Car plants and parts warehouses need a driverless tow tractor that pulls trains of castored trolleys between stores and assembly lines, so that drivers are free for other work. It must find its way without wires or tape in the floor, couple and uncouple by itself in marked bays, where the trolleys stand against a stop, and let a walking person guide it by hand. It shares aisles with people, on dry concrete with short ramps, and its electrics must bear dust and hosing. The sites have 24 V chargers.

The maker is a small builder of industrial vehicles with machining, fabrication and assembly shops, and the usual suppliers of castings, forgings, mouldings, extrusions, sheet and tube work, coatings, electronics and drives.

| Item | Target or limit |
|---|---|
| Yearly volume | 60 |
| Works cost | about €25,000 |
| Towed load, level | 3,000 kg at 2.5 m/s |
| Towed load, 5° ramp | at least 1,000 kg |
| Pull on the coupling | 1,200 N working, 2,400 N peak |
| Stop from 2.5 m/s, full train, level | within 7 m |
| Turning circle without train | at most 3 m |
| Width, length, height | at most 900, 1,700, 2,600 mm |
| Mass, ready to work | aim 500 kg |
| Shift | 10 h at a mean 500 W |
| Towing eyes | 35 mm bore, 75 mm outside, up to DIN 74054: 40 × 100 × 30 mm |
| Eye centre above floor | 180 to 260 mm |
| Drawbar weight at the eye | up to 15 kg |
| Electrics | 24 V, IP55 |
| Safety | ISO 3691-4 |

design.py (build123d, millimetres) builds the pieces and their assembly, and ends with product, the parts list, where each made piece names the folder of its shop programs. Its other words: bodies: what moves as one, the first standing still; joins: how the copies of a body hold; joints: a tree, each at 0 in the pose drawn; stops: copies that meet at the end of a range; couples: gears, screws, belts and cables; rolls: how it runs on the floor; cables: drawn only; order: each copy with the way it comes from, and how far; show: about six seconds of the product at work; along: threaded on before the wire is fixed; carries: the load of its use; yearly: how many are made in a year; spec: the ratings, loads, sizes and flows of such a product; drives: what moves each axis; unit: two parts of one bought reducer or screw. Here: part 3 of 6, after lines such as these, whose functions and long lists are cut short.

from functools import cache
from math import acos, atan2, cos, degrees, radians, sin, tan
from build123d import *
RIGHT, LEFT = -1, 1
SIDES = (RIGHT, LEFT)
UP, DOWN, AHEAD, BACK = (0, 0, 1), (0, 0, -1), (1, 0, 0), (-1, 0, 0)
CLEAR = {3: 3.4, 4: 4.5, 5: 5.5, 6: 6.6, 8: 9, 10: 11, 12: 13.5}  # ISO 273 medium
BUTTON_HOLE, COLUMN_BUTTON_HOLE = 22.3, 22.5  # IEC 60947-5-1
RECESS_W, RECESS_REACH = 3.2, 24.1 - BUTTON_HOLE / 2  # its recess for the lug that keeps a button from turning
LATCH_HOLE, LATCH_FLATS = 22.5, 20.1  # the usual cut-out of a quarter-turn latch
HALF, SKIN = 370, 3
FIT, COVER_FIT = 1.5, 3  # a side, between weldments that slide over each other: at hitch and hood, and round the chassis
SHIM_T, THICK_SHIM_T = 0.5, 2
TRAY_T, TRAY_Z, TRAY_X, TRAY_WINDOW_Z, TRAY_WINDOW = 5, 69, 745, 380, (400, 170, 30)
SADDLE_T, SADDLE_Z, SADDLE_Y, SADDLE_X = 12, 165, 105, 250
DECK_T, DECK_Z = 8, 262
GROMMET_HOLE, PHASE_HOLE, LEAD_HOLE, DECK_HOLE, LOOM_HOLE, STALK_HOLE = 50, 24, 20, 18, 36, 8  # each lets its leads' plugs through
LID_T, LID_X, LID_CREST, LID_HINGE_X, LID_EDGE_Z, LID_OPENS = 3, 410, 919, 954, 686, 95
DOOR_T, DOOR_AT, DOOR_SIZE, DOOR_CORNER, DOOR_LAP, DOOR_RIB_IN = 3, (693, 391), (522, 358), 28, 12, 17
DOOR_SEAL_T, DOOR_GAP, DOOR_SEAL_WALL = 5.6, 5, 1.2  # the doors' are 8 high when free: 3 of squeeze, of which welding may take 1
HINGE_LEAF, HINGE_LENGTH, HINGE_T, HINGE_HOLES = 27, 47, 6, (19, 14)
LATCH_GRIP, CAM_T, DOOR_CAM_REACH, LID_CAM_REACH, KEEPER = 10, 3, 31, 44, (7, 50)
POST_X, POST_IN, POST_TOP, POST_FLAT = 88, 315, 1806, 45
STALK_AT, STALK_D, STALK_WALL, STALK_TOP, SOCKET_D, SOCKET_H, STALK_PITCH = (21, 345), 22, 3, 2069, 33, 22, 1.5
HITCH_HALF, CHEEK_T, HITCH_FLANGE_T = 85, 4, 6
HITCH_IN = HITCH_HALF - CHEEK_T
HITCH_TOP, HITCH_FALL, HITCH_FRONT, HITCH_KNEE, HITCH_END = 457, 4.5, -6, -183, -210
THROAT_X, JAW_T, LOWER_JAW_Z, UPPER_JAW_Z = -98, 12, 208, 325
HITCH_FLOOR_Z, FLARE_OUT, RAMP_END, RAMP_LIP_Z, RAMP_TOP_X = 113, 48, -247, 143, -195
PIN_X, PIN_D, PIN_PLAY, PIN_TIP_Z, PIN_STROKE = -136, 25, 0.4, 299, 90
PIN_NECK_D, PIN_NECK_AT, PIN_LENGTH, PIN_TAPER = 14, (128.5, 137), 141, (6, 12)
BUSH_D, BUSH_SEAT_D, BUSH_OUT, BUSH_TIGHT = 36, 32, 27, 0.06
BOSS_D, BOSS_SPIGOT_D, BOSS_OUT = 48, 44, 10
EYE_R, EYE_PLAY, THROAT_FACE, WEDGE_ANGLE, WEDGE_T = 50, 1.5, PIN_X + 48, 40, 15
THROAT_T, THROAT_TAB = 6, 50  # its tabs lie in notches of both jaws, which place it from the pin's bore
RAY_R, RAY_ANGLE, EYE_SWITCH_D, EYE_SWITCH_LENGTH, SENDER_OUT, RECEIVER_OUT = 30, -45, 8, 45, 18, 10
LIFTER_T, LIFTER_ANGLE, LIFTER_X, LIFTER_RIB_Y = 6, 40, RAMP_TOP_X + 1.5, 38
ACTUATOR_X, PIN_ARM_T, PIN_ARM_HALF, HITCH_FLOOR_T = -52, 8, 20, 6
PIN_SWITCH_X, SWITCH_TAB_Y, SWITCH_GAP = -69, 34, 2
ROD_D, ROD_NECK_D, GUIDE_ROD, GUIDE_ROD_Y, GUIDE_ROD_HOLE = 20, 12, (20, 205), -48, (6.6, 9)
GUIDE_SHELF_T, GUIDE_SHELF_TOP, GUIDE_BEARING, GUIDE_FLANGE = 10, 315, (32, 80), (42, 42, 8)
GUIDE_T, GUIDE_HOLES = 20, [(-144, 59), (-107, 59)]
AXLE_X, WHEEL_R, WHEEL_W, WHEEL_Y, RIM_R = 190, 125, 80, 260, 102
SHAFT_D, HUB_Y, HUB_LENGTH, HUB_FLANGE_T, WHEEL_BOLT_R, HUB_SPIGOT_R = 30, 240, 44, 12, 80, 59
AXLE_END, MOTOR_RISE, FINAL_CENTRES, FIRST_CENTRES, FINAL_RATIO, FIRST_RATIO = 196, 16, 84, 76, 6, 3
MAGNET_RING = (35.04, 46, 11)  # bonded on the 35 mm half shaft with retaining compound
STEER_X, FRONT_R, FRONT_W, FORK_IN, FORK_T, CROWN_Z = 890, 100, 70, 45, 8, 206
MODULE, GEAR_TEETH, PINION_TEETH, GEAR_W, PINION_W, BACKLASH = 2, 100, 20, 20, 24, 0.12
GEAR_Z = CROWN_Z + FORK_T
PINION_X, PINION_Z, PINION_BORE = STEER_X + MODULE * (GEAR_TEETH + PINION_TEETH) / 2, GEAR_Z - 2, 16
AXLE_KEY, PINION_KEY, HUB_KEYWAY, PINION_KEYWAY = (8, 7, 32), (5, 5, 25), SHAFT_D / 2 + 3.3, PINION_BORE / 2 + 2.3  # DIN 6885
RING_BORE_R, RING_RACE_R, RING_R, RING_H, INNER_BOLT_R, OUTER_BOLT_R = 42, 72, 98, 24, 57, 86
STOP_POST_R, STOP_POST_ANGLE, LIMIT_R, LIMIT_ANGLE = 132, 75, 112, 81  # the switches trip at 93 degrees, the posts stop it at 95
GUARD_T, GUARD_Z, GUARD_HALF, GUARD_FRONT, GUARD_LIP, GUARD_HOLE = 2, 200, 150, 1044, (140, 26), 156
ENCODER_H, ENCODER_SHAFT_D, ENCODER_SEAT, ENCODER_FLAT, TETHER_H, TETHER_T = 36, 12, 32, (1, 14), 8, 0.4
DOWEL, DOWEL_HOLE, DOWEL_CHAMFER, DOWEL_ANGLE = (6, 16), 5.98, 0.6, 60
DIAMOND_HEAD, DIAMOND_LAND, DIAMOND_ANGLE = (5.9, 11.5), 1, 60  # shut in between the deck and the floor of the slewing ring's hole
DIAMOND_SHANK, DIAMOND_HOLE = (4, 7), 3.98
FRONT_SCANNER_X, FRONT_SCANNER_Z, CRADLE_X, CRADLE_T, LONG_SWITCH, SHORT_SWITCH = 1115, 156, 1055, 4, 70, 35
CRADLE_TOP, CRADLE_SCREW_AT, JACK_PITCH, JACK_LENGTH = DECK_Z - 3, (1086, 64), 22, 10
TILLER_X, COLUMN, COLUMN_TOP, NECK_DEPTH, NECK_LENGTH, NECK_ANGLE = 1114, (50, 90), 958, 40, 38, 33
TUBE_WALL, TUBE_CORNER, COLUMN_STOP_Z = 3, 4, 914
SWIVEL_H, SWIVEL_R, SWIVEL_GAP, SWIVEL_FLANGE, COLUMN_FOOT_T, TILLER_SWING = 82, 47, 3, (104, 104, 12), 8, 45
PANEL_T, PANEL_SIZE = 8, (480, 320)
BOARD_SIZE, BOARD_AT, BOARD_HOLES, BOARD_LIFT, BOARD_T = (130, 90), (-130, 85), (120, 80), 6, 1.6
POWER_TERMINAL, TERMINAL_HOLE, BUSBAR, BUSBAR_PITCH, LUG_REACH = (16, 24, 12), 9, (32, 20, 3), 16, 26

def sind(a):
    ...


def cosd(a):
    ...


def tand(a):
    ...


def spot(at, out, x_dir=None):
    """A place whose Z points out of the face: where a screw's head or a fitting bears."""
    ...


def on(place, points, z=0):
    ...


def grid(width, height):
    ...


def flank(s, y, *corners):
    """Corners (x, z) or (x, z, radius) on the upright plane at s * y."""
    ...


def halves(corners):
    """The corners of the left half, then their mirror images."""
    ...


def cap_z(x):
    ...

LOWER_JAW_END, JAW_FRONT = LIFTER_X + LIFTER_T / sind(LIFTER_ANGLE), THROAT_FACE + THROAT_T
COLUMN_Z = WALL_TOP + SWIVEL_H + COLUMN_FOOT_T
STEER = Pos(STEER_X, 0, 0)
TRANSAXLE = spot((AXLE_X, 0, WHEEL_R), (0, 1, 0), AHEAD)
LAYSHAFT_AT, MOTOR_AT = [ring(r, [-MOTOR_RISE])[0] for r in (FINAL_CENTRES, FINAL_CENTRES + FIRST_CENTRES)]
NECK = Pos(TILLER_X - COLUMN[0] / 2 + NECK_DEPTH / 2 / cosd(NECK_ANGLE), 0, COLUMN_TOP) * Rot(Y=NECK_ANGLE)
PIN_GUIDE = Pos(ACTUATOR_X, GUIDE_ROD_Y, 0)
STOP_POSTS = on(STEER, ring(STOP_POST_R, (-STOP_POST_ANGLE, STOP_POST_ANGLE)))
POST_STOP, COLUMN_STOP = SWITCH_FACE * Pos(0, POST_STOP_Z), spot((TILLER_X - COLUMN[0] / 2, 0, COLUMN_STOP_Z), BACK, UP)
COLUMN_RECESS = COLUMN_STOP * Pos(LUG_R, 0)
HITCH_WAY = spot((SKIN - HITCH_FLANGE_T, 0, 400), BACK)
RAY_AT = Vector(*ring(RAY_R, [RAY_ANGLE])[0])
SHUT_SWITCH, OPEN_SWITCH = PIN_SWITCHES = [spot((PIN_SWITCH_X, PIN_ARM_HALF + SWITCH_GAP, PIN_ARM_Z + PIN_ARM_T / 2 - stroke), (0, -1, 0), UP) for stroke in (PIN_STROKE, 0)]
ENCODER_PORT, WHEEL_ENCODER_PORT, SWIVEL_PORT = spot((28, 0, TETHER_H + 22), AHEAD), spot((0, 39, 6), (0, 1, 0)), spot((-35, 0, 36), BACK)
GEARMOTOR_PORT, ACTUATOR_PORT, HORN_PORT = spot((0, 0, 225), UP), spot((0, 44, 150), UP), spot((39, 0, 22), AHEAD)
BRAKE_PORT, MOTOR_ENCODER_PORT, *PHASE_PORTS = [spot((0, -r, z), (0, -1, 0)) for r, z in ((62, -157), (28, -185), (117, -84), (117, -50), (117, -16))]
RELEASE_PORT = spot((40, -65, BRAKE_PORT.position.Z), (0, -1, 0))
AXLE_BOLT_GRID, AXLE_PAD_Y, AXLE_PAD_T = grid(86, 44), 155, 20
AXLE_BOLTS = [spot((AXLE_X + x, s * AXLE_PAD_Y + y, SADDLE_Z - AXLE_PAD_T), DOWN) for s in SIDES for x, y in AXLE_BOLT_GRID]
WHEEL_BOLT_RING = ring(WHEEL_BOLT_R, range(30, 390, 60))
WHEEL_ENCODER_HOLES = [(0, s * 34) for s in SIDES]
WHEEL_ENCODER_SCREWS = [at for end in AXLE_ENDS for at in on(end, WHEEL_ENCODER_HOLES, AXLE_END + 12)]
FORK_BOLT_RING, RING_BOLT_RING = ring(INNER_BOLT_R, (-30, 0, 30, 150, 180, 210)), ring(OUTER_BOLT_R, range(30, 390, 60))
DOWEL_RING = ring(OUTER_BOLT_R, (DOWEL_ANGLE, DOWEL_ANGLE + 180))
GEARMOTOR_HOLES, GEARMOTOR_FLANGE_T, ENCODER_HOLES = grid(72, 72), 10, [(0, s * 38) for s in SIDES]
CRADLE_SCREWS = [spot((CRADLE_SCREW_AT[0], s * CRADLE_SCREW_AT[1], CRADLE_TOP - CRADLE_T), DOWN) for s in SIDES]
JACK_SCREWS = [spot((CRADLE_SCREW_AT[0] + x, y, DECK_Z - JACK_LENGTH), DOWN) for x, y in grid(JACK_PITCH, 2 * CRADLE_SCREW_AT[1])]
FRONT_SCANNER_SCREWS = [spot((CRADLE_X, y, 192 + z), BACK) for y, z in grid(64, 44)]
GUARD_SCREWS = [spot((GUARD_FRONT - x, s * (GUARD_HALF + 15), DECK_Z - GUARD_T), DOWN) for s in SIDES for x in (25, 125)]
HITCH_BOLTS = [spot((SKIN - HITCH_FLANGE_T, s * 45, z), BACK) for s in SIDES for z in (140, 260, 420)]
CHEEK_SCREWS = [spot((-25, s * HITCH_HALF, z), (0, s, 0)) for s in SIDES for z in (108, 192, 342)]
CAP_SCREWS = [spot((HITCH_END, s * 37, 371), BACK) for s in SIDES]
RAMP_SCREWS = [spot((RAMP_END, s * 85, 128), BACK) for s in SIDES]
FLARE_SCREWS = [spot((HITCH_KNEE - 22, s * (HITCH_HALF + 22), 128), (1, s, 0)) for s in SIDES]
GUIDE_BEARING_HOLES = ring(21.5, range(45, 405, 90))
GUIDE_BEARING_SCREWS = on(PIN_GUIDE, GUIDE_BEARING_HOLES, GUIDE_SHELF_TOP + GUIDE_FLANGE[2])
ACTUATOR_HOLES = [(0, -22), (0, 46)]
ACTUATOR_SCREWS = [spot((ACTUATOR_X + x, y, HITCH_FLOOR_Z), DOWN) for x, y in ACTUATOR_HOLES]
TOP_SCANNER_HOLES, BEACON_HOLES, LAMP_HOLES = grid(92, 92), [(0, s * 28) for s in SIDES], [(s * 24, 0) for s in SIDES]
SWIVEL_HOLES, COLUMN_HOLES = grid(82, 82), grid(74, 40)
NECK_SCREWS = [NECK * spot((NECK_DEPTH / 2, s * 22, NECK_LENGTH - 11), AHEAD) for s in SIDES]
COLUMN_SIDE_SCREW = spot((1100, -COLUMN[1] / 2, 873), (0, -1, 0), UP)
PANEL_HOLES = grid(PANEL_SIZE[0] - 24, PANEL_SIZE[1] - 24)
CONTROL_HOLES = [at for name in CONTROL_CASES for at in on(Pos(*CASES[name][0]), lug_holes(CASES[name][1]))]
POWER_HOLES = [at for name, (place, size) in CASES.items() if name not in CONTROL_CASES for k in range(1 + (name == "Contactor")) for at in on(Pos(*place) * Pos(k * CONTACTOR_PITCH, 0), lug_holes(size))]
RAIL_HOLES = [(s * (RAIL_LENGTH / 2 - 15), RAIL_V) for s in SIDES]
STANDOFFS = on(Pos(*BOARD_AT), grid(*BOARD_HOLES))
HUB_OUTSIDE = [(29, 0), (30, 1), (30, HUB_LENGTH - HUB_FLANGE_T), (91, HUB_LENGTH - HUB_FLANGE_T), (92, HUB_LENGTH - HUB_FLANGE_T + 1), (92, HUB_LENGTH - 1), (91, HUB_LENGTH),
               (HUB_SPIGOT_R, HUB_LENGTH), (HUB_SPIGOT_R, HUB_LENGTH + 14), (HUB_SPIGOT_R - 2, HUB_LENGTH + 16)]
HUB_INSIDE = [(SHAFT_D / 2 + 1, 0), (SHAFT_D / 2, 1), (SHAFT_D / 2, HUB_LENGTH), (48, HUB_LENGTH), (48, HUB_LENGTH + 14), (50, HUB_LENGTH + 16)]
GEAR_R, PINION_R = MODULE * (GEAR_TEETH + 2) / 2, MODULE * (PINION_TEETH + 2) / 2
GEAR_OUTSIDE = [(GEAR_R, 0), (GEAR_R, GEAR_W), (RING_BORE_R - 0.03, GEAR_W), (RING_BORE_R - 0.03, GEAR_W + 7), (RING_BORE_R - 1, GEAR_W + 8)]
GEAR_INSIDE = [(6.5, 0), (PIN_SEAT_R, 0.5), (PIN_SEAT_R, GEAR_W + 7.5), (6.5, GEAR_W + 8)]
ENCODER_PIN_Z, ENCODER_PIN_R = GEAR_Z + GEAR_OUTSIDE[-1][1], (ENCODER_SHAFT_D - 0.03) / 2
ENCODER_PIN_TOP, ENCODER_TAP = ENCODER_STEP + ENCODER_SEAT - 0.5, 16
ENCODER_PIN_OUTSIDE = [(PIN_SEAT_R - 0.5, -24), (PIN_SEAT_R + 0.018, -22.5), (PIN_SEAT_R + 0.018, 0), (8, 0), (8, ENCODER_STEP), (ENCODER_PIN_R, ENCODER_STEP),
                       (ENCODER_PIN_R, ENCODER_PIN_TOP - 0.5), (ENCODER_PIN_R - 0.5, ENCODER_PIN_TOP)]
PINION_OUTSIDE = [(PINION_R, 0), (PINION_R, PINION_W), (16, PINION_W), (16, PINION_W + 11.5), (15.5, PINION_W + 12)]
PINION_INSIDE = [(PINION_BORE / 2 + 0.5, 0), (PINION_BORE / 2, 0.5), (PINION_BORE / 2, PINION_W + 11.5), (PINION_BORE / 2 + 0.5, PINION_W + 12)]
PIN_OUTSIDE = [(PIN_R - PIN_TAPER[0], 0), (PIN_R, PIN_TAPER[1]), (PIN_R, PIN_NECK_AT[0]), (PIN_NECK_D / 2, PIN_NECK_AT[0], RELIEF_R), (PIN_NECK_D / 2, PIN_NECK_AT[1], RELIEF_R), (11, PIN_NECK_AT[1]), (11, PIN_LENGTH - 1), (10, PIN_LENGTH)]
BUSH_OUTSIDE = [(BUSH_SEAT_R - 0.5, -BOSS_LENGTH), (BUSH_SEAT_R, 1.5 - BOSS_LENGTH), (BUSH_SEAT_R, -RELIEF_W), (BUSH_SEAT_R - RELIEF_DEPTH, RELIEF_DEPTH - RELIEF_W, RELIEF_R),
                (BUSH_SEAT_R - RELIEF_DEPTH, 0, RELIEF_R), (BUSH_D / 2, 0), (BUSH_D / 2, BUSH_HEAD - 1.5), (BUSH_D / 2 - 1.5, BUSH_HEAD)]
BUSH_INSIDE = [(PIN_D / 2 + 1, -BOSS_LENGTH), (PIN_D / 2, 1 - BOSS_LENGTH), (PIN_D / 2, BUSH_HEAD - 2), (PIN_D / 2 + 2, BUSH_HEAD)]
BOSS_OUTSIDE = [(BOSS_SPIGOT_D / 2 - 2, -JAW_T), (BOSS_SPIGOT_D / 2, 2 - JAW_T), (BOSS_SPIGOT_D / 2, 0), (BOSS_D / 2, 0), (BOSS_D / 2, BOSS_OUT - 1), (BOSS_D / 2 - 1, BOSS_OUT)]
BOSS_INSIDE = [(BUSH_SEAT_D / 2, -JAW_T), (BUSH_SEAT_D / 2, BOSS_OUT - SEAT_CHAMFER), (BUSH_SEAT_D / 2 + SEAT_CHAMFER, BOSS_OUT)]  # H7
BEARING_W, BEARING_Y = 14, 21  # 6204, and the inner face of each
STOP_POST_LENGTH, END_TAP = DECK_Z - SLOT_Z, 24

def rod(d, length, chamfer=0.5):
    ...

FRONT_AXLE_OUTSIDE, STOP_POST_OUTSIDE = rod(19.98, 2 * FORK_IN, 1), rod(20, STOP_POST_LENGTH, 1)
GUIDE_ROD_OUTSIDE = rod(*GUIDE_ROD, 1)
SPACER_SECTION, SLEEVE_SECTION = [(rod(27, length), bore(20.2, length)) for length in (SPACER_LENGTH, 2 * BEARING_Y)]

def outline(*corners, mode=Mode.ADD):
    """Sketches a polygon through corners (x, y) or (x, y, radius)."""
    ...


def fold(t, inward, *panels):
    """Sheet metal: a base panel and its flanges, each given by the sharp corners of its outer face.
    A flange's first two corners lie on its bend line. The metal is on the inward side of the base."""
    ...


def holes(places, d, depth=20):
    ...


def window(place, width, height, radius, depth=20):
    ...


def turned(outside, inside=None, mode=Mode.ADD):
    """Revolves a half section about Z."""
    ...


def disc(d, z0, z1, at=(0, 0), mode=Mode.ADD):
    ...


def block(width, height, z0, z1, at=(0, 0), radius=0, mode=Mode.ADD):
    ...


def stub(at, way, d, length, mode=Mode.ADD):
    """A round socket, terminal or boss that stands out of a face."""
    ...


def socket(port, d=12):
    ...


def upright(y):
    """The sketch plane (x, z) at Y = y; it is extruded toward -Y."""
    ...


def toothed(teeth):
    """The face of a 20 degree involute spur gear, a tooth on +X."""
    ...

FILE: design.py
def make_stalk():
    with BuildPart() as part:
        with BuildSketch():
            Circle(STALK_D / 2)
            Circle(STALK_D / 2 - STALK_WALL, mode=Mode.SUBTRACT)
        extrude(amount=STALK_TOP - POST_TOP)
    return part.part


def make_lamp_flange():
    with BuildPart() as part:
        disc(64, 0, SKIN)
        holes([Pos()], STALK_D - 2 * STALK_WALL)
        holes(on(Pos(), LAMP_HOLES), CLEAR[4])
    return part.part


# ---------------------------------------------------------------- hitch

def make_hitch_flange():
    low, high = 95, 448
    with BuildPart() as part:
        fold(HITCH_FLANGE_T, BACK, halves([(SKIN, HITCH_IN - FIT, low), (SKIN, HITCH_IN - FIT, high)]),
             *[flank(s, HITCH_IN - FIT, (SKIN, low), (SKIN, high), (-42, high, 6), (-42, low + 1, 6)) for s in SIDES])
        holes(HITCH_BOLTS, CLEAR[10])
        holes(CHEEK_SCREWS, CLEAR[8])
        holes([HITCH_WAY], LOOM_HOLE)
    return part.part


def make_hitch_shim():
    with BuildPart() as part:
        with BuildSketch(Plane.XZ), Locations((CHEEK_SCREWS[0].position.X - 1, 245)):
            RectangleRounded(28, 300, 4)
        extrude(amount=SHIM_T / 2, both=True)
        holes([Pos(0, HITCH_HALF, 0) * at for at in CHEEK_SCREWS[:3]], CLEAR[8])
    return part.part


def hitch_cheek(s):
    top = lambda x: cap_z(x) - SKIN / cosd(HITCH_FALL)
    end, sill = HITCH_END + SKIN, LOWER_JAW_Z + 22
    inner, outer = HITCH_HALF - (HITCH_KNEE - end), HITCH_HALF + FLARE_OUT
    with BuildPart() as part:
        fold(CHEEK_T, (0, -s, 0),
             flank(s, HITCH_HALF, (HITCH_FRONT, 92), (HITCH_FRONT, top(HITCH_FRONT)), (HITCH_KNEE, top(HITCH_KNEE)), (HITCH_KNEE, UPPER_JAW_Z), (THROAT_X, UPPER_JAW_Z, 6),
                   (THROAT_X, sill, 6), (HITCH_KNEE + 12, sill, 12), (HITCH_KNEE, sill - 12), (HITCH_KNEE, HITCH_FLOOR_Z)),
             [(HITCH_KNEE, s * HITCH_HALF, UPPER_JAW_Z), (HITCH_KNEE, s * HITCH_HALF, top(HITCH_KNEE)), (end, s * inner, top(end)), (end, s * inner, 355)],
             [(HITCH_KNEE, s * HITCH_HALF, HITCH_FLOOR_Z), (HITCH_KNEE, s * HITCH_HALF, sill - 12), (HITCH_KNEE - FLARE_OUT, s * outer, 184, 14), (HITCH_KNEE - FLARE_OUT, s * outer, HITCH_FLOOR_Z)])
        holes(CHEEK_SCREWS, CLEAR[8])
        holes(FLARE_SCREWS, CLEAR[6], 8)
    return part.part


def make_right_hitch_cheek():
    return hitch_cheek(RIGHT)


def make_left_hitch_cheek():
    return hitch_cheek(LEFT)

def jaw(rear, switch_at):
    block(JAW_FRONT - rear, 2 * HITCH_IN, 0, JAW_T, at=((JAW_FRONT + rear) / 2 - PIN_X, 0))
    block(2 * THROAT_T, THROAT_TAB + 0.4, 0, JAW_T, at=(JAW_FRONT - PIN_X, 0), mode=Mode.SUBTRACT)
    holes([Pos()], BOSS_SPIGOT_D + 0.2)
    holes([Pos(switch_at)], EYE_SWITCH_D)  # M8 x 1


JAW_HOLES = [Pos(x - PIN_X, s * y) for s in SIDES for x, y in GUIDE_HOLES]


def make_upper_jaw():
    with BuildPart() as part:
        jaw(HITCH_KNEE + 4, (RAY_AT.X, -RAY_AT.Y))  # it is welded in upside down
        holes(JAW_HOLES, 13)  # the way of the guides' screws and their driver
    return part.part


def make_lower_jaw():
    with BuildPart() as part:
        jaw(LOWER_JAW_END, RAY_AT)
        holes(JAW_HOLES, 6)
    return part.part


def make_bush_boss():
    with BuildPart() as part:
        turned(BOSS_OUTSIDE, BOSS_INSIDE)
    return part.part


def make_throat_plate():
    mouth = UPPER_JAW_Z - LOWER_JAW_Z
    with BuildPart() as part:
        with BuildSketch(Plane.YZ), Locations((0, mouth / 2)):
            Rectangle(2 * HITCH_IN, mouth)
            Rectangle(THROAT_TAB, mouth + 2 * (JAW_T - 2))
        extrude(amount=THROAT_T)
    return part.part


def make_switch_tab():
    foot, edge, low, high = UPPER_JAW_Z + JAW_T, JAW_FRONT, SHUT_SWITCH.position.Z - 14, OPEN_SWITCH.position.Z + 13
    with BuildPart() as part:
        with BuildSketch(upright(SWITCH_TAB_Y)):
            outline((edge - 30, foot), (edge, foot), (edge, low), (PIN_SWITCH_X + 14, low, 6), (PIN_SWITCH_X + 14, high, 6), (edge, high, 6))
        extrude(amount=-CHEEK_T)
        holes(PIN_SWITCHES, 12)  # M12 x 1
    return part.part


def in_guide(x):
    """Y of a guide's slant, which runs on from the flared cheek."""
    return in_flare(x) + 1.5


def make_eye_lifter():  # carries on from the ramp, from guide to guide, so that a low eye rides over the lower bush
    length = BUSH_OUT / sind(LIFTER_ANGLE)
    half = lambda along: in_guide(LIFTER_X + along * cosd(LIFTER_ANGLE) + LIFTER_T * sind(LIFTER_ANGLE)) - 2.5
    with BuildPart() as part:
        with BuildSketch():
            outline(*halves([(0, half(0), 1), (length, half(length), 6)]))
        extrude(amount=-LIFTER_T)
    return part.part


def make_lifter_rib():
    run = 26
    with BuildPart() as part:
        with BuildSketch(Plane.XZ):
            outline((0, 0), (run, 0), (run, run * tand(LIFTER_ANGLE)))
        extrude(amount=LIFTER_T / 2, both=True)
    return part.part


def make_eye_wedge():  # two on each guide make the V that centres the eye at coupling height
    heel, side = EYE_R * tand(WEDGE_ANGLE / 2) + EYE_PLAY / sind(WEDGE_ANGLE), HITCH_IN - 0.5
    with BuildPart() as part:
        with BuildSketch():
            outline((THROAT_FACE, heel, 0.5), (THROAT_FACE, side, 1), (THROAT_FACE - (side - heel) * tand(WEDGE_ANGLE), side, 1.5))
        extrude(amount=WEDGE_T / 2, both=True)
        holes(on(Pos(), GUIDE_HOLES[1:]), CLEAR[6])
    return part.part


def make_chin_plate():
    rear, knee = HITCH_END + SKIN, 356
    with BuildPart() as part:
        fold(SKIN, AHEAD, halves([(rear, 52, 385, 4), (rear, 52, knee)]), [(rear, 52, knee), (rear, -52, knee), (HITCH_KNEE + 4 - SKIN * cosd(45), -74, UPPER_JAW_Z), (HITCH_KNEE + 4 - SKIN * cosd(45), 74, UPPER_JAW_Z)])
        holes(CAP_SCREWS, CLEAR[6])
    return part.part


def make_hitch_floor():
    with BuildPart() as part:
        with BuildSketch(Plane.XY.offset(HITCH_FLOOR_Z)):
            outline(*halves([(HITCH_KNEE + 6, HITCH_IN), (-46, HITCH_IN), (-46, HITCH_IN - 18, 3), (-22, HITCH_IN - 18, 3)]))
            with Locations(RAY_AT + (PIN_X, 0)):  # drain, and the way to the eye switch's sender
                Circle(14, mode=Mode.SUBTRACT)
        extrude(amount=HITCH_FLOOR_T)
        holes(ACTUATOR_SCREWS, CLEAR[6])
        holes([Pos(ACTUATOR_X, 0, HITCH_FLOOR_Z)], 11)  # a key winds the pin up through this when the power is gone
    return part.part


def make_hitch_cap():
    at = lambda x, y: (x, y, cap_z(x))
    half = HITCH_HALF - (HITCH_KNEE - HITCH_END)
    with BuildPart() as part:
        fold(SKIN, DOWN, halves([at(HITCH_FRONT, HITCH_HALF), at(HITCH_KNEE, HITCH_HALF), at(HITCH_END, half)]),
             [at(HITCH_END, half - 1), at(HITCH_END, 1 - half), (HITCH_END, 1 - half, 355), (HITCH_END, half - 1, 355)])
        holes(CAP_SCREWS, CLEAR[6])
    return part.part


def in_flare(x, gap=0):
    """Y of a flared cheek's inner face."""
    return HITCH_HALF + HITCH_KNEE - x - (CHEEK_T + gap) / cosd(45)


def make_ramp():
    top_x, wide_x, half = RAMP_TOP_X, HITCH_KNEE - FLARE_OUT - 3, 116
    at = lambda x, y: (x, y, RAMP_LIP_Z + (LOWER_JAW_Z - RAMP_LIP_Z) * (x - RAMP_END) / (top_x - RAMP_END))
    lip = halves([(RAMP_END, half, HITCH_FLOOR_Z), (RAMP_END, half, RAMP_LIP_Z)])
    with BuildPart() as part:
        fold(SKIN, AHEAD, lip, [*lip[1:3], *halves([at(wide_x, in_flare(wide_x, 3)), at(top_x, in_flare(top_x, 3))])[::-1]],
             *[[(x, s * y, z) for x, y, z in ((RAMP_END, half, HITCH_FLOOR_Z), (RAMP_END, half, RAMP_LIP_Z - 4), (RAMP_END + 11, half + 13, RAMP_LIP_Z + 2), (RAMP_END + 11, half + 13, HITCH_FLOOR_Z))] for s in SIDES])
        holes(RAMP_SCREWS, CLEAR[6])
    return part.part


def make_ramp_bracket():
    rear, front, wide, top = RAMP_END + SKIN, HITCH_KNEE - 4, HITCH_KNEE - 38, HITCH_FLOOR_Z + 25
    at = lambda x, y: (x, y, HITCH_FLOOR_Z)
    wall = lambda a, b: [a, b, (*b[:2], top, 3), (*a[:2], top, 3)]
    with BuildPart() as part:
        fold(SKIN, UP, halves([at(front, in_flare(front)), at(wide, in_flare(wide)), at(rear, 100)]), wall(at(rear, 96), at(rear, -96)),
             *[wall(at(front - 7, s * in_flare(front - 7)), at(wide + 4, s * in_flare(wide + 4))) for s in SIDES])
        holes(RAMP_SCREWS + FLARE_SCREWS, CLEAR[6], 8)
    return part.part


def make_eye_guide():
    side, gap = HITCH_IN - 0.5, 42
    slant_x = lambda y: HITCH_KNEE + in_guide(HITCH_KNEE) - y
    with BuildPart() as part:
        with BuildSketch():
            outline((slant_x(side), side, 1), (slant_x(gap), gap, 30), (THROAT_FACE - 1, gap, 3), (THROAT_FACE - 1, side, 3))
        extrude(amount=GUIDE_T / 2, both=True)
        holes(on(Pos(), GUIDE_HOLES), CLEAR[6])
    return part.part


def make_hitch_bush():
    with BuildPart() as part:
        turned(BUSH_OUTSIDE, BUSH_INSIDE)
    return part.part


def make_hitch_pin():  # it drops free into a 35 mm bore that is 5 mm off, and its taper finds one from 11
    with BuildPart() as part:
        turned(PIN_OUTSIDE)
    return part.part


def make_pin_arm():  # its forks hold pin and actuator with play, so that the guide rod alone takes the 42 Nm between them
    reach, lobe = PIN_X - ACTUATOR_X, GUIDE_ROD_Y - 14
    with BuildPart() as part:
        with BuildSketch():
            outline((14, lobe, 12), (14, PIN_ARM_HALF, 3), (reach - 11, PIN_ARM_HALF, 3), (reach - 11, -PIN_ARM_HALF, 3), (reach + 15, -PIN_ARM_HALF, 10), (-12, lobe, 12))
            for x, neck in ((reach - 10, PIN_NECK_D), (10, ROD_NECK_D)):
                with Locations((x, 0)):
                    SlotCenterToCenter(20, neck + 1, mode=Mode.SUBTRACT)
            with Locations(Pos(reach + RAY_AT.X, RAY_AT.Y) * Rot(Z=-110) * Pos(15, 0)):  # passes the eye switch's receiver and its lead
                SlotCenterToCenter(30, 20, mode=Mode.SUBTRACT)
        extrude(amount=PIN_ARM_T)
        holes([Pos(0, GUIDE_ROD_Y)], CLEAR[10])
    return part.part


def make_guide_rod():
    with BuildPart() as part:
        turned(GUIDE_ROD_OUTSIDE)
        holes([Pos(0, 0, GUIDE_ROD[1])], 10, END_TAP)
        holes([spot((0, 0, GUIDE_ROD_HOLE[1]), AHEAD)], GUIDE_ROD_HOLE[0])  # for a tommy bar, while its screw is tightened
    return part.part


def make_guide_shelf():
    front, inner, notch = ACTUATOR_X + 26, GUIDE_ROD_Y + 26, -HITCH_IN + FIT + HITCH_FLANGE_T + 1
    with BuildPart() as part:
        with BuildSketch(Plane.XY.offset(GUIDE_SHELF_TOP)):
            outline((JAW_FRONT, -HITCH_IN), (-46, -HITCH_IN), (-46, notch, 3), (front, notch, 5), (front, inner, 5), (JAW_FRONT, inner))
        extrude(amount=-GUIDE_SHELF_T)
        holes([PIN_GUIDE * Pos(0, 0, GUIDE_SHELF_TOP)], GUIDE_BEARING[0] + 0.3)
        holes(GUIDE_BEARING_SCREWS, 5, 30)
    return part.part


# ---------------------------------------------------------------- wheels and steering

def keyway(width, reach, z0, z1, mode=Mode.SUBTRACT):
    block(reach, width, z0, z1, at=(reach / 2, 0), mode=mode)


def make_wheel_hub():
    with BuildPart() as part:
        turned(HUB_OUTSIDE, HUB_INSIDE)
        keyway(AXLE_KEY[0], HUB_KEYWAY, 0, HUB_LENGTH)  # DIN 6885
        holes(on(Pos(0, 0, HUB_LENGTH), WHEEL_BOLT_RING), 10)
    return part.part


def make_fork_crown():
    with BuildPart() as part:
        with BuildSketch():
            Circle(82)
            outline((0, -12), (0, 12), (-STOP_POST_R - 8, 12, 4), (-STOP_POST_R - 8, -12, 4))  # works the limit switches and meets the stop posts
        extrude(amount=FORK_T)
        holes(on(Pos(), FORK_BOLT_RING), CLEAR[8])
    return part.part


def make_fork_cheek():
    with BuildPart() as part:
        with BuildSketch(Plane.XZ):
            outline((-52, CROWN_Z - FRONT_R), (-22, -24, 20), (22, -24, 20), (52, CROWN_Z - FRONT_R))
            Circle(CLEAR[12] / 2, mode=Mode.SUBTRACT)
        extrude(amount=FORK_T / 2, both=True)
    return part.part


def tapped_rod(section, thread):
    turned(section)
    holes([Pos(), Pos(0, 0, section[-1][1])], thread, END_TAP)


def make_front_axle():
    with BuildPart() as part:
        tapped_rod(FRONT_AXLE_OUTSIDE, 12)
    return part.part


def make_stop_post():
    with BuildPart() as part:
        tapped_rod(STOP_POST_OUTSIDE, 8)
    return part.part


def make_wheel_spacer():
    with BuildPart() as part:
        turned(*SPACER_SECTION)
    return part.part


def make_bearing_sleeve():
    with BuildPart() as part:
        turned(*SLEEVE_SECTION)
    return part.part


def make_steering_gear():
    with BuildPart() as part:
        add(Solid.extrude(toothed(GEAR_TEETH), (0, 0, GEAR_W)))
        turned([(GEAR_OUTSIDE[2][0], 0), *GEAR_OUTSIDE[3:]])
        turned(GEAR_INSIDE, mode=Mode.SUBTRACT)
        holes(on(Pos(), FORK_BOLT_RING), CLEAR[8], 2 * GEAR_W)
    return part.part


def make_encoder_pin():  # pressed into the gear up to its shoulder; its flat turns the encoder
    depth, length = ENCODER_FLAT
    with BuildPart() as part:
        turned(ENCODER_PIN_OUTSIDE)
        block(4, ENCODER_SHAFT_D, ENCODER_PIN_TOP - length, ENCODER_PIN_TOP, at=(ENCODER_PIN_R - depth + 2, 0), mode=Mode.SUBTRACT)
        holes([Pos(0, 0, ENCODER_PIN_TOP)], 5, ENCODER_TAP)
    return part.part


PINION_SCREW_Z = PINION_W + 6


def make_pinion():
    with BuildPart() as part:
        add(Solid.extrude(toothed(PINION_TEETH), (0, 0, PINION_W)))
        turned([(PINION_OUTSIDE[2][0], 0), *PINION_OUTSIDE[3:]])
        turned(PINION_INSIDE, mode=Mode.SUBTRACT)
        keyway(PINION_KEY[0], PINION_KEYWAY, 0, PINION_OUTSIDE[-1][1])  # DIN 6885
        stub((0, 0, PINION_SCREW_Z), (0, 1, 0), 5, PINION_R, Mode.SUBTRACT)
    return part.part


def make_gear_guard():  # shuts the steering gears off from the scanner's slot
    rear, end, top = TRAY_X + 2, GUARD_FRONT - 5, DECK_Z - GUARD_T
    lip = lambda s: [(x, s * y, top, *radius) for x, y, *radius in ((end - GUARD_LIP[0], GUARD_HALF), (end, GUARD_HALF), (end, GUARD_HALF + GUARD_LIP[1], 5), (end - GUARD_LIP[0], GUARD_HALF + GUARD_LIP[1], 5))]
    with BuildPart() as part:
        fold(GUARD_T, UP, halves([(rear, GUARD_HALF, GUARD_Z), (GUARD_FRONT, GUARD_HALF, GUARD_Z)]),
             [(GUARD_FRONT, s * (GUARD_HALF - 5), z) for s, z in ((LEFT, GUARD_Z), (RIGHT, GUARD_Z), (RIGHT, top), (LEFT, top))],
             *[flank(s, GUARD_HALF, (rear, GUARD_Z), (end, GUARD_Z), (end, top), (rear, top)) for s in SIDES], *map(lip, SIDES))
        holes([STEER * Pos(0, 0, GUARD_Z)], GUARD_HOLE)
        holes([at * Pos(0, 0, GUARD_Z) for at in STOP_POSTS], 22)
        holes(GUARD_SCREWS, CLEAR[6])
    return part.part


def make_scanner_cradle():  # four jack screws level the scanner by 2.6 degrees a turn, with a key through its slot, and two screws between them lock it
    front = CRADLE_SCREW_AT[0] + JACK_PITCH / 2 + 10
    with BuildPart() as part:
        fold(CRADLE_T, AHEAD, halves([(CRADLE_X, 46, 158, 6), (CRADLE_X, 76, 235, 20), (CRADLE_X, 76, CRADLE_TOP)]),
             halves([(front, 76, CRADLE_TOP, 6), (CRADLE_X, 76, CRADLE_TOP)])[1:] + [(front, 76, CRADLE_TOP, 6)])
        holes(CRADLE_SCREWS, CLEAR[6])
        holes(JACK_SCREWS, 6)
        holes(FRONT_SCANNER_SCREWS, CLEAR[5])
    return part.part


# ---------------------------------------------------------------- tiller and electrical panels

def box_tube(depth, z0, z1):
    block(depth, COLUMN[1], z0, z1, radius=TUBE_CORNER)
    block(depth - 2 * TUBE_WALL, COLUMN[1] - 2 * TUBE_WALL, z0, z1, radius=TUBE_CORNER - TUBE_WALL, mode=Mode.SUBTRACT)


def make_tiller_column():
    own = Pos(-TILLER_X, 0, -COLUMN_Z)
    with BuildPart() as part:
        box_tube(COLUMN[0], 0, COLUMN_TOP - COLUMN_Z)
        holes([own * COLUMN_RECESS], RECESS_W, 5)
        holes([own * COLUMN_STOP], COLUMN_BUTTON_HOLE, 5)
        holes([own * COLUMN_SIDE_SCREW], CLEAR[6], 5)
    return part.part


def make_tiller_neck():
    with BuildPart() as part:
        box_tube(NECK_DEPTH, -NECK_DEPTH, NECK_LENGTH)
        split(bisect_by=Plane.XY.rotated((0, -NECK_ANGLE, 0)))
        holes([NECK.inverse() * at for at in NECK_SCREWS], CLEAR[6], 5)
    return part.part


def make_column_foot():
    with BuildPart() as part:
        disc(116, 0, COLUMN_FOOT_T)
        window(Pos(), 40, 44, 8)
        holes(on(Pos(), COLUMN_HOLES), CLEAR[6])
    return part.part


def panel(case_holes):
    block(*PANEL_SIZE, -PANEL_T, 0, radius=8)
    holes(on(Pos(), PANEL_HOLES), CLEAR[6])
    holes(case_holes, 5)


def make_control_panel():
    with BuildPart() as part:
        panel(CONTROL_HOLES + on(Pos(), RAIL_HOLES))
        holes(STANDOFFS, 4.2)
    return part.part


def make_power_panel():
    with BuildPart() as part:
        panel(POWER_HOLES)
    return part.part


def make_busbar():  # 60 mm2
    with BuildPart() as part:
        block(*BUSBAR[:2], 0, BUSBAR[2], radius=3)
        holes(on(Pos(), [(s * BUSBAR_PITCH / 2, 0) for s in SIDES]), CLEAR[6])
    return part.part


def make_interface_board():
    with BuildPart() as part:
        block(*BOARD_SIZE, 0, BOARD_T)
        holes(on(Pos(), grid(*BOARD_HOLES)), 3.2)
    return part.part


# ---------------------------------------------------------------- bought: fasteners

# Head diameter (across flats on bolts), head height and key size
HEADS = {"ISO4762": {3: (5.5, 3, 2.5), 4: (7, 4, 3), 5: (8.5, 5, 4), 6: (10, 6, 5), 8: (13, 8, 6), 10: (16, 10, 8), 12: (18, 12, 10)},
         "ISO7380": {4: (7.6, 2.2, 2.5), 5: (9.5, 2.75, 3), 6: (10.5, 3.3, 4), 8: (14, 4.4, 5)},
         "ISO10642": {5: (11.2, 3.1, 3)},
         "ISO4017": {8: (13, 5.3, 0), 10: (16, 6.4, 0), 12: (18, 7.5, 0)},
         "ISO4026": {5: (5, 0, 2.5), 6: (6, 0, 3)}}


def hexagon(flats, z0, z1, mode=Mode.ADD):
    with BuildSketch(Plane.XY.offset(z0)) as base:
        RegularPolygon(flats / 2, 6, major_radius=False)
    extrude(base.sketch, z1 - z0, mode=mode)


@cache
def make_screw(standard, d, length):
    across, high, key = HEADS[standard][d]
    r, top = across / 2, 0 if standard == "ISO10642" else high
    head = {"ISO4762": [(d / 2, 0), (r, 0), (r, 0.9 * high), (r - 0.1 * high, high)],
            "ISO7380": [(d / 2, 0), (r, 0), (r, 0.15 * high), (0.9 * r, 0.4 * high), (0.7 * r, 0.74 * high), (0.44 * r, high)],
            "ISO10642": [(d / 2, -high), (r, 0)]}.get(standard, [(d / 2, 0)])
    with BuildPart() as part:
        turned([(d / 2 - 0.5, -length), (d / 2, 0.5 - length), *head])
        if key:
            hexagon(key, top - 0.7 * key, top, Mode.SUBTRACT)
        else:
            hexagon(across, 0, high)
    return part.part


@cache
def make_nut(d, flats, high, collar=0):
    with BuildPart() as part:
        hexagon(flats, 0, high)
        if collar:
            disc(0.94 * flats, high, high + collar)
        holes([Pos()], d, 2 * (high + collar))
    return part.part


@cache
def make_ring(inside, outside, high):
    """Washers, standoffs and the rings of ball bearings."""
    with BuildPart() as part:
        disc(outside, 0, high)
        holes([Pos()], inside, 2 * high)
    return part.part


@cache
def make_weld_nut(d, width, high):  # DIN 928
    with BuildPart() as part:
        block(width, width, 0, high)
        holes([Pos()], d, 2 * high)
    return part.part


def make_stud():
    with BuildPart() as part:
        turned([(3, 0), (3, 19.4), (2.4, 20)])
    return part.part


def make_key(width, high, length):  # DIN 6885
    with BuildPart() as part:
        block(high, width, 0, length, at=(high / 2, 0))
    return part.part


def make_dowel():
    with BuildPart() as part:
        turned(rod(*DOWEL, DOWEL_CHAMFER))
    return part.part


def make_diamond_pin():  # its shoulder lies on Z = 0 and its lands on Y
    r, length, land = DIAMOND_HEAD[0] / 2, DIAMOND_HEAD[1], DIAMOND_LAND / 2
    waist = land + r * tand(DIAMOND_ANGLE / 2)
    with BuildPart() as part:
        turned([(r - DOWEL_CHAMFER, -length), (r, DOWEL_CHAMFER - length), (r, 0), (DIAMOND_SHANK[0] / 2, 0), *rod(*DIAMOND_SHANK)[2:]])
        with BuildSketch() as flats:
            Circle(2 * r)
            outline((waist, 0), (land, r), (-land, r), (-waist, 0), (-land, -r), (land, -r), mode=Mode.SUBTRACT)
        extrude(flats.sketch, -length, mode=Mode.SUBTRACT)
    return part.part



CASE_SPAN, CASE_R, DIFFERENTIAL_Y, MOTOR_END, BRAKE_END = (30, 100), 82, 66, -140, -175


def make_transaxle_housing():
    with BuildPart() as part:
        disc(64, -AXLE_END, AXLE_END)
        for s in SIDES:
            disc(80, s * (AXLE_END - 10), s * AXLE_END)
            block(110, AXLE_PAD_T, s * AXLE_PAD_Y - 31, s * AXLE_PAD_Y + 31, at=(0, WHEEL_R - SADDLE_Z + AXLE_PAD_T / 2))
        for wall, mode in ((0, Mode.ADD), (5, Mode.SUBTRACT)):
            with BuildSketch(Plane.XY.offset(CASE_SPAN[0] + wall)):
                SlotCenterPoint(Vector(MOTOR_AT) / 2, MOTOR_AT, 2 * (CASE_R - wall))
            extrude(amount=CASE_SPAN[1] - CASE_SPAN[0] - 2 * wall, mode=mode)
        stub((60, -90, 65), (0, -1, 0), 16, 20)  # breather
        disc(35.1, -AXLE_END, AXLE_END, mode=Mode.SUBTRACT)
        disc(20.1, CASE_SPAN[0] + 1.5, CASE_SPAN[1] - 1.5, LAYSHAFT_AT, Mode.SUBTRACT)
        disc(24.1, CASE_SPAN[0], CASE_SPAN[0] + 5, MOTOR_AT, Mode.SUBTRACT)
        holes([TRANSAXLE.inverse() * at for at in AXLE_BOLTS], CLEAR[12], 30)
        holes([TRANSAXLE.inverse() * at for at in WHEEL_ENCODER_SCREWS], 4, 22)
    return part.part


def half_shaft(s):
    seat_end = HUB_Y + HUB_LENGTH - 1
    with BuildPart() as part:
        turned([(17.5, s * DIFFERENTIAL_Y + 1), (17.5, HUB_Y), (SHAFT_D / 2 - 0.01, HUB_Y), (SHAFT_D / 2 - 0.01, seat_end), (10, seat_end), (10, seat_end + 30), (9, seat_end + 31)])
        block(8, AXLE_KEY[0], HUB_Y + 6, HUB_Y + 6 + AXLE_KEY[2], at=(SHAFT_D / 2, 0), mode=Mode.SUBTRACT)
    return part.part


def make_right_half_shaft():
    return half_shaft(RIGHT)


def make_left_half_shaft():
    return half_shaft(LEFT)


def make_differential():
    wheel = FINAL_CENTRES * FINAL_RATIO / (FINAL_RATIO + 1)
    with BuildPart() as part:
        turned([(44, 57), (44, 74), (wheel - 0.2, 74), (wheel - 0.2, 93), (24, 93), (24, 94.9)], [(17.55, 57), (17.55, 94.9)])
    return part.part


def make_layshaft():
    wheel, pinion = FIRST_CENTRES * FIRST_RATIO / (FIRST_RATIO + 1) - 0.2, FINAL_CENTRES / (FINAL_RATIO + 1) - 0.2
    with BuildPart() as part:
        turned([(10, 31.6), (10, 37), (wheel, 37), (wheel, 55), (pinion, 55), (pinion, 94), (10, 94), (10, 98.4)])
    return part.part


def make_motor_rotor():
    pinion = FIRST_CENTRES / (FIRST_RATIO + 1) - 0.2
    with BuildPart() as part:
        turned([(12, BRAKE_END - 14), (12, -120), (44, -120), (44, 10), (12, 10), (12, 35.2), (pinion, 35.2), (pinion, 55)])
    return part.part


def make_motor_stator():
    with BuildPart() as part:
        fins = [corner for z in range(-122, 10, 12) for corner in ((80, z), (72, z), (72, z + 8), (80, z + 8))]
        turned([(80, MOTOR_END), *fins, (80, CASE_SPAN[0])], [(12.05, MOTOR_END), (12.05, -125), (44.5, -125), (44.5, 15), (12.05, 15), (12.05, CASE_SPAN[0])])
        block(60, 30, -100, 0, at=(0, -80), radius=4)  # terminal block U, V, W
        for port in PHASE_PORTS:  # they stand up through the splash floor, and are plugged from above
            stub(port.position, (0, 1, 0), 18, 25)
            socket(port, 18)
    return part.part

def make_brake():
    with BuildPart() as part:
        turned([(60, BRAKE_END), (63, BRAKE_END + 3), (63, MOTOR_END)], [(12.1, BRAKE_END), (12.1, MOTOR_END)])
        socket(BRAKE_PORT)
        x, y, z = RELEASE_PORT.position
        block(24, 30, z - 8, z + 8, at=(x, y + 15), radius=4)  # housing of the hand release
        socket(RELEASE_PORT, 10)
    return part.part


def make_motor_encoder():
    with BuildPart() as part:
        disc(58, BRAKE_END - 20, BRAKE_END)
        disc(24.2, BRAKE_END - 15, BRAKE_END, mode=Mode.SUBTRACT)
        socket(MOTOR_ENCODER_PORT)
    return part.part


def make_wheel_encoder():
    with BuildPart() as part:
        disc(80, 0, 12)
        holes([Pos()], MAGNET_RING[1] + 1)
        holes(on(Pos(), WHEEL_ENCODER_HOLES), CLEAR[4])
        socket(WHEEL_ENCODER_PORT, 8)
    return part.part


def tyre(inside, outside, width):
    with BuildPart() as part:
        half, wall = width / 2, outside - inside
        turned([(inside + wall / 3, -half), (inside + wall / 3 + 1, 1 - half), (outside, 1 - half, 7), (outside, half - 1, 7), (inside + wall / 3 + 1, half - 1), (inside + wall / 3, half)], [(inside, -half), (inside, half)])
    return part.part


def make_rear_tyre():
    groove = WHEEL_R - 10
    with BuildPart() as part:
        add(tyre(RIM_R, WHEEL_R, WHEEL_W))
        for s in SIDES:  # a groove parts each sidewall into ribs
            turned([(groove + 2, s * WHEEL_W / 2), (groove, s * (WHEEL_W / 2 - 2.5)), (groove - 2, s * WHEEL_W / 2)], [(groove + 2, s * WHEEL_W / 2)], Mode.SUBTRACT)
    return part.part


def make_front_tyre():
    return tyre(FRONT_R - 15, FRONT_R, FRONT_W)


def make_rear_rim():
    half, web = WHEEL_W / 2, HUB_Y + HUB_LENGTH - WHEEL_Y
    with BuildPart() as part:
        turned([(RIM_R, -half), (RIM_R, half)], [(RIM_R - 5, -half), (RIM_R - 5, web), (HUB_SPIGOT_R + 0.1, web), (HUB_SPIGOT_R + 0.1, web + 6), (RIM_R - 5, web + 6, 4), (RIM_R - 5, half)])
        holes(on(Pos(0, 0, web), WHEEL_BOLT_RING), CLEAR[10])
        holes(on(Pos(0, 0, web) * Rot(Z=-13), WHEEL_BOLT_RING), 7)
    return part.part


def make_front_wheel_centre():
    half, rim, seat = FRONT_W / 2, FRONT_R - 15, 46.99 / 2  # 47 K7
    with BuildPart() as part:
        turned([(32, -half), (34, -6), (rim - 6, -6), (rim - 5, -half), (rim, -half), (rim, half), (rim - 5, half), (rim - 6, 6), (34, 6), (32, half)],
               [(seat, -half), (seat, -BEARING_Y), (21, -BEARING_Y), (21, BEARING_Y), (seat, BEARING_Y), (seat, half)])
    return part.part


RING_STEP = DECK_Z - GEAR_Z - GEAR_W - RING_H


def make_slewing_inner_ring():
    with BuildPart() as part:
        turned([(RING_RACE_R, 0), (RING_RACE_R, 9), (RING_RACE_R + 5, 14), (RING_RACE_R, 19), (RING_RACE_R, RING_H)], [(RING_BORE_R, 0), (RING_BORE_R, RING_H)])
        holes(on(Pos(), FORK_BOLT_RING), 8, 30)
    return part.part


def make_slewing_outer_ring():
    race = RING_RACE_R + 0.06
    with BuildPart() as part:
        turned([(RING_R, RING_STEP), (RING_R, RING_STEP + RING_H)], [(race, RING_STEP), (race, 9), (race + 5, 14), (race, 19), (race, RING_STEP + RING_H)])
        holes(on(Pos(), RING_BOLT_RING), 8, 30)
        holes(on(Pos(0, 0, RING_STEP + RING_H), DOWEL_RING), DOWEL[0] + 0.04, 12)
    return part.part


def make_steering_gearmotor():
    with BuildPart() as part:
        block(90, 90, 0, GEARMOTOR_FLANGE_T, radius=8)
        disc(50, -6, 0)
        disc(72, GEARMOTOR_FLANGE_T, 95)
        block(68, 68, 95, 205, radius=14)
        disc(56, 205, 225)
        socket(GEARMOTOR_PORT, 20)
        disc(20.1, -6, 30, mode=Mode.SUBTRACT)
        holes(on(Pos(), GEARMOTOR_HOLES), CLEAR[6])
    return part.part


def make_gearmotor_shaft():
    hub = PINION_OUTSIDE[-1][1]
    with BuildPart() as part:
        turned([(7, 1), (PINION_BORE / 2 - 0.01, 2), (PINION_BORE / 2 - 0.01, hub), (10, hub), (10, DECK_Z + DECK_T + 29.9 - PINION_Z)])
        block(6, PINION_KEY[0], 5, 5 + PINION_KEY[2], at=(PINION_BORE / 2, 0), mode=Mode.SUBTRACT)
    return part.part


def make_steering_encoder():
    with BuildPart() as part:
        disc(58, TETHER_H, TETHER_H + ENCODER_H)
        disc(24.1, TETHER_H, TETHER_H + ENCODER_H, mode=Mode.SUBTRACT)
        socket(ENCODER_PORT)
    return part.part


def make_encoder_tether():  # the encoder rides on its pin; this spring keeps it from turning and follows the ring's run-out
    t, leg, toe = TETHER_T, 32, ENCODER_HOLES[1][1] + 6
    with BuildPart() as part:
        with BuildSketch(Plane.YZ):
            left = [(leg + t, TETHER_H), (leg + t, t), (toe, t), (toe, 0), (leg, 0), (leg, TETHER_H - t)]
            outline(*left, *[(-y, z) for y, z in reversed(left)])
        extrude(amount=7, both=True)
        disc(46, TETHER_H - t, TETHER_H)
        holes([Pos()], 30)
        holes(on(Pos(), ENCODER_HOLES), CLEAR[4])
    return part.part


HUB_TOP = TETHER_H + ENCODER_H + 4


def make_encoder_hub():
    (depth, length), top, floor = ENCODER_FLAT, TETHER_H + ENCODER_H + 0.1, TETHER_H + ENCODER_SEAT
    with BuildPart() as part:
        turned([(12, TETHER_H), (12, top), (14, top), (14, HUB_TOP)], [(ENCODER_SHAFT_D / 2 + 0.5, TETHER_H), (ENCODER_SHAFT_D / 2, TETHER_H + 0.5), (ENCODER_SHAFT_D / 2, floor), (CLEAR[5] / 2, floor), (CLEAR[5] / 2, HUB_TOP)])
        block(4, 10, floor - length + 1, floor, at=(ENCODER_SHAFT_D / 2 - depth + 2.01, 0))
    return part.part


ACTUATOR_NUT = (98, 118)


def make_actuator():
    with BuildPart() as part:
        block(44, 98, 0, 50, at=(0, 17), radius=14)
        disc(36, 50, 205)
        disc(38, 50, 150, at=(0, 44))
        socket(ACTUATOR_PORT)
        disc(26.1, ACTUATOR_NUT[0] - PIN_STROKE, ACTUATOR_NUT[1], mode=Mode.SUBTRACT)
        disc(ROD_D + 0.1, ACTUATOR_NUT[1], 205, mode=Mode.SUBTRACT)
        holes(on(Pos(), ACTUATOR_HOLES), 6, 12)
        hexagon(6, 0, 6, Mode.SUBTRACT)  # manual drive
    return part.part


ROD_NECK_AT = [PIN_TIP_Z + z - HITCH_FLOOR_Z - HITCH_FLOOR_T for z in PIN_NECK_AT]


def make_actuator_rod():
    low, high = ROD_NECK_AT
    with BuildPart() as part:
        turned([(13, ACTUATOR_NUT[0]), (13, ACTUATOR_NUT[1]), (ROD_D / 2, ACTUATOR_NUT[1]), (ROD_D / 2, low), (ROD_NECK_D / 2, low), (ROD_NECK_D / 2, high), (ROD_D / 2, high), (ROD_D / 2, high + 4)])
    return part.part


def make_guide_bearing():
    (d, length), top = GUIDE_BEARING, GUIDE_FLANGE[2]
    with BuildPart() as part:
        block(*GUIDE_FLANGE[:2], 0, top, radius=4)
        turned([(d / 2 - 1, top - length), (d / 2, top - length + 1), (d / 2, 0)])
        holes([Pos()], GUIDE_ROD[0] + 0.08, length)
        holes(on(Pos(), GUIDE_BEARING_HOLES), CLEAR[5], top + 0.1)
    return part.part


@cache
def make_barrel_switch(d, length):
    with BuildPart() as part:
        turned([(d / 2, -length), (d / 2, -1), (d / 2 - 1, 0)])
    return part.part


# ---------------------------------------------------------------- bought: fittings

def sector(inner, outer, a0, a1, z0, z1, mode=Mode.ADD):
    with BuildSketch(Plane.XZ.rotated((0, 0, a0))) as section:
        outline((inner, z0), (outer, z0), (outer, z1), (inner, z1))
    revolve(section.sketch, Axis.Z, a1 - a0, mode=mode)


def hinge_leaf(leaf, drop, stop):
    """One leaf (1 fixed, -1 moving) with its knuckles; the pin lies along Y, level with the leaves' faces."""
    third = HINGE_LENGTH / 6
    own, other = [[(-3 * third, 2 * third - 0.2), (third + 0.2, 2 * third - 0.2)], [(-third, 2 * third)]][::leaf]
    with BuildPart() as part:
        block(HINGE_LEAF - 0.5, HINGE_LENGTH, -drop, HINGE_T, at=(leaf * (HINGE_LEAF + 0.5) / 2, 0), radius=4)
        for y, length in other:
            stub((0, y - 0.2, HINGE_T), (0, 1, 0), 2 * HINGE_T + 0.4, length + 0.4, Mode.SUBTRACT)
        for y, length in own:
            stub((0, y, HINGE_T), (0, 1, 0), 2 * HINGE_T - 0.2, length)
        stub((0, -3 * third, HINGE_T), (0, 1, 0), 5 if leaf > 0 else 5.1, HINGE_LENGTH, Mode.ADD if leaf > 0 else Mode.SUBTRACT)
        if stop:  # a horn on the knuckle lands on the fixed leaf
            with BuildSketch(upright(third)):
                outline(*[(r * cosd(a), HINGE_T + r * sind(a)) for r, a in ((4, stop), (10, stop), (10, stop + 25), (4, stop + 60))])
            extrude(amount=2 * third)
        with Locations(*[(leaf * HINGE_HOLES[0], s * HINGE_HOLES[1], HINGE_T) for s in SIDES]):
            CounterSinkHole(CLEAR[5] / 2, 5.6, counter_sink_angle=90)
    return part.part


def make_door_hinge_base():
    return hinge_leaf(1, DOOR_GAP + DOOR_T, 0)


def make_door_hinge_leaf():
    return hinge_leaf(-1, 0, 0)


def make_lid_hinge_base():
    return hinge_leaf(1, 0, 0)


def make_lid_hinge_leaf():
    return hinge_leaf(-1, 0, LID_OPENS)


def make_latch_housing():
    with BuildPart() as part:
        turned([(11, 0.1 - LATCH_GRIP), (11, 0), (14, 0), (14, 4), (13, 5)], [(6.05, 0.1 - LATCH_GRIP), (6.05, 5)])
        with PolarLocations(LATCH_FLATS / 2 - 0.05, 4):  # flats
            Box(2, LATCH_FLATS, LATCH_GRIP, align=(Align.MIN, Align.CENTER, Align.MAX), mode=Mode.SUBTRACT)
        sector(5, 10.5, -15, 105, 2.5, 5, Mode.SUBTRACT)
    return part.part


def latch_spindle():
    disc(12, -LATCH_GRIP, 5.1)
    block(8, 8, 0.1 - LATCH_GRIP - CAM_T, -LATCH_GRIP)
    sector(5, 10.2, -15, 15, 2.7, 5.1)
    holes([Pos(0, 0, -LATCH_GRIP - CAM_T)], 5, 14)


def make_door_latch_wing():
    with BuildPart() as part:
        disc(22, 5.1, 12)
        with BuildSketch(Plane.XY.offset(12)):
            outline((-12, -13, 10.5), (40, -6.5, 5), (40, 6.5, 5), (-12, 13, 10.5))
        extrude(amount=9)
        fillet(part.edges().group_by(Axis.Z)[-1], 3)
        latch_spindle()
    return part.part


def make_lid_latch_wing():
    with BuildPart() as part:
        disc(22, 5.1, 13)
        with BuildSketch(upright(4)):
            outline((-8, 13), (8, 13), (17, 20, 3), (17, 27, 3), (-17, 27, 3), (-17, 20, 3))
        extrude(amount=8)
        latch_spindle()
    return part.part


def make_latch_cam(reach, crank=0):
    knee = 12
    with BuildPart() as part:
        with BuildSketch(Plane.XY.offset(-crank)):
            outline((-10, -10, 9), (reach, -9, 6), (reach, 9, 6), (-10, 10, 9))
            Rectangle(8.2, 8.2, mode=Mode.SUBTRACT)
        extrude(amount=CAM_T + crank)
        if crank:
            with BuildSketch(Plane.XZ):
                outline((-10, 0), (knee - 1, 0), (knee - 1 + crank, -crank), (-10, -crank))
                outline((knee, CAM_T), (knee + crank, CAM_T - crank), (reach, CAM_T - crank), (reach, CAM_T))
            extrude(amount=11, both=True, mode=Mode.SUBTRACT)
        with BuildSketch(Plane.YZ.offset(knee + 2 + crank)):
            for s in SIDES:
                outline((s * 3.5, CAM_T - crank), (s * 11, CAM_T - crank), (s * 11, CAM_T - crank - 2.2))
        extrude(amount=reach, mode=Mode.SUBTRACT)
    return part.part
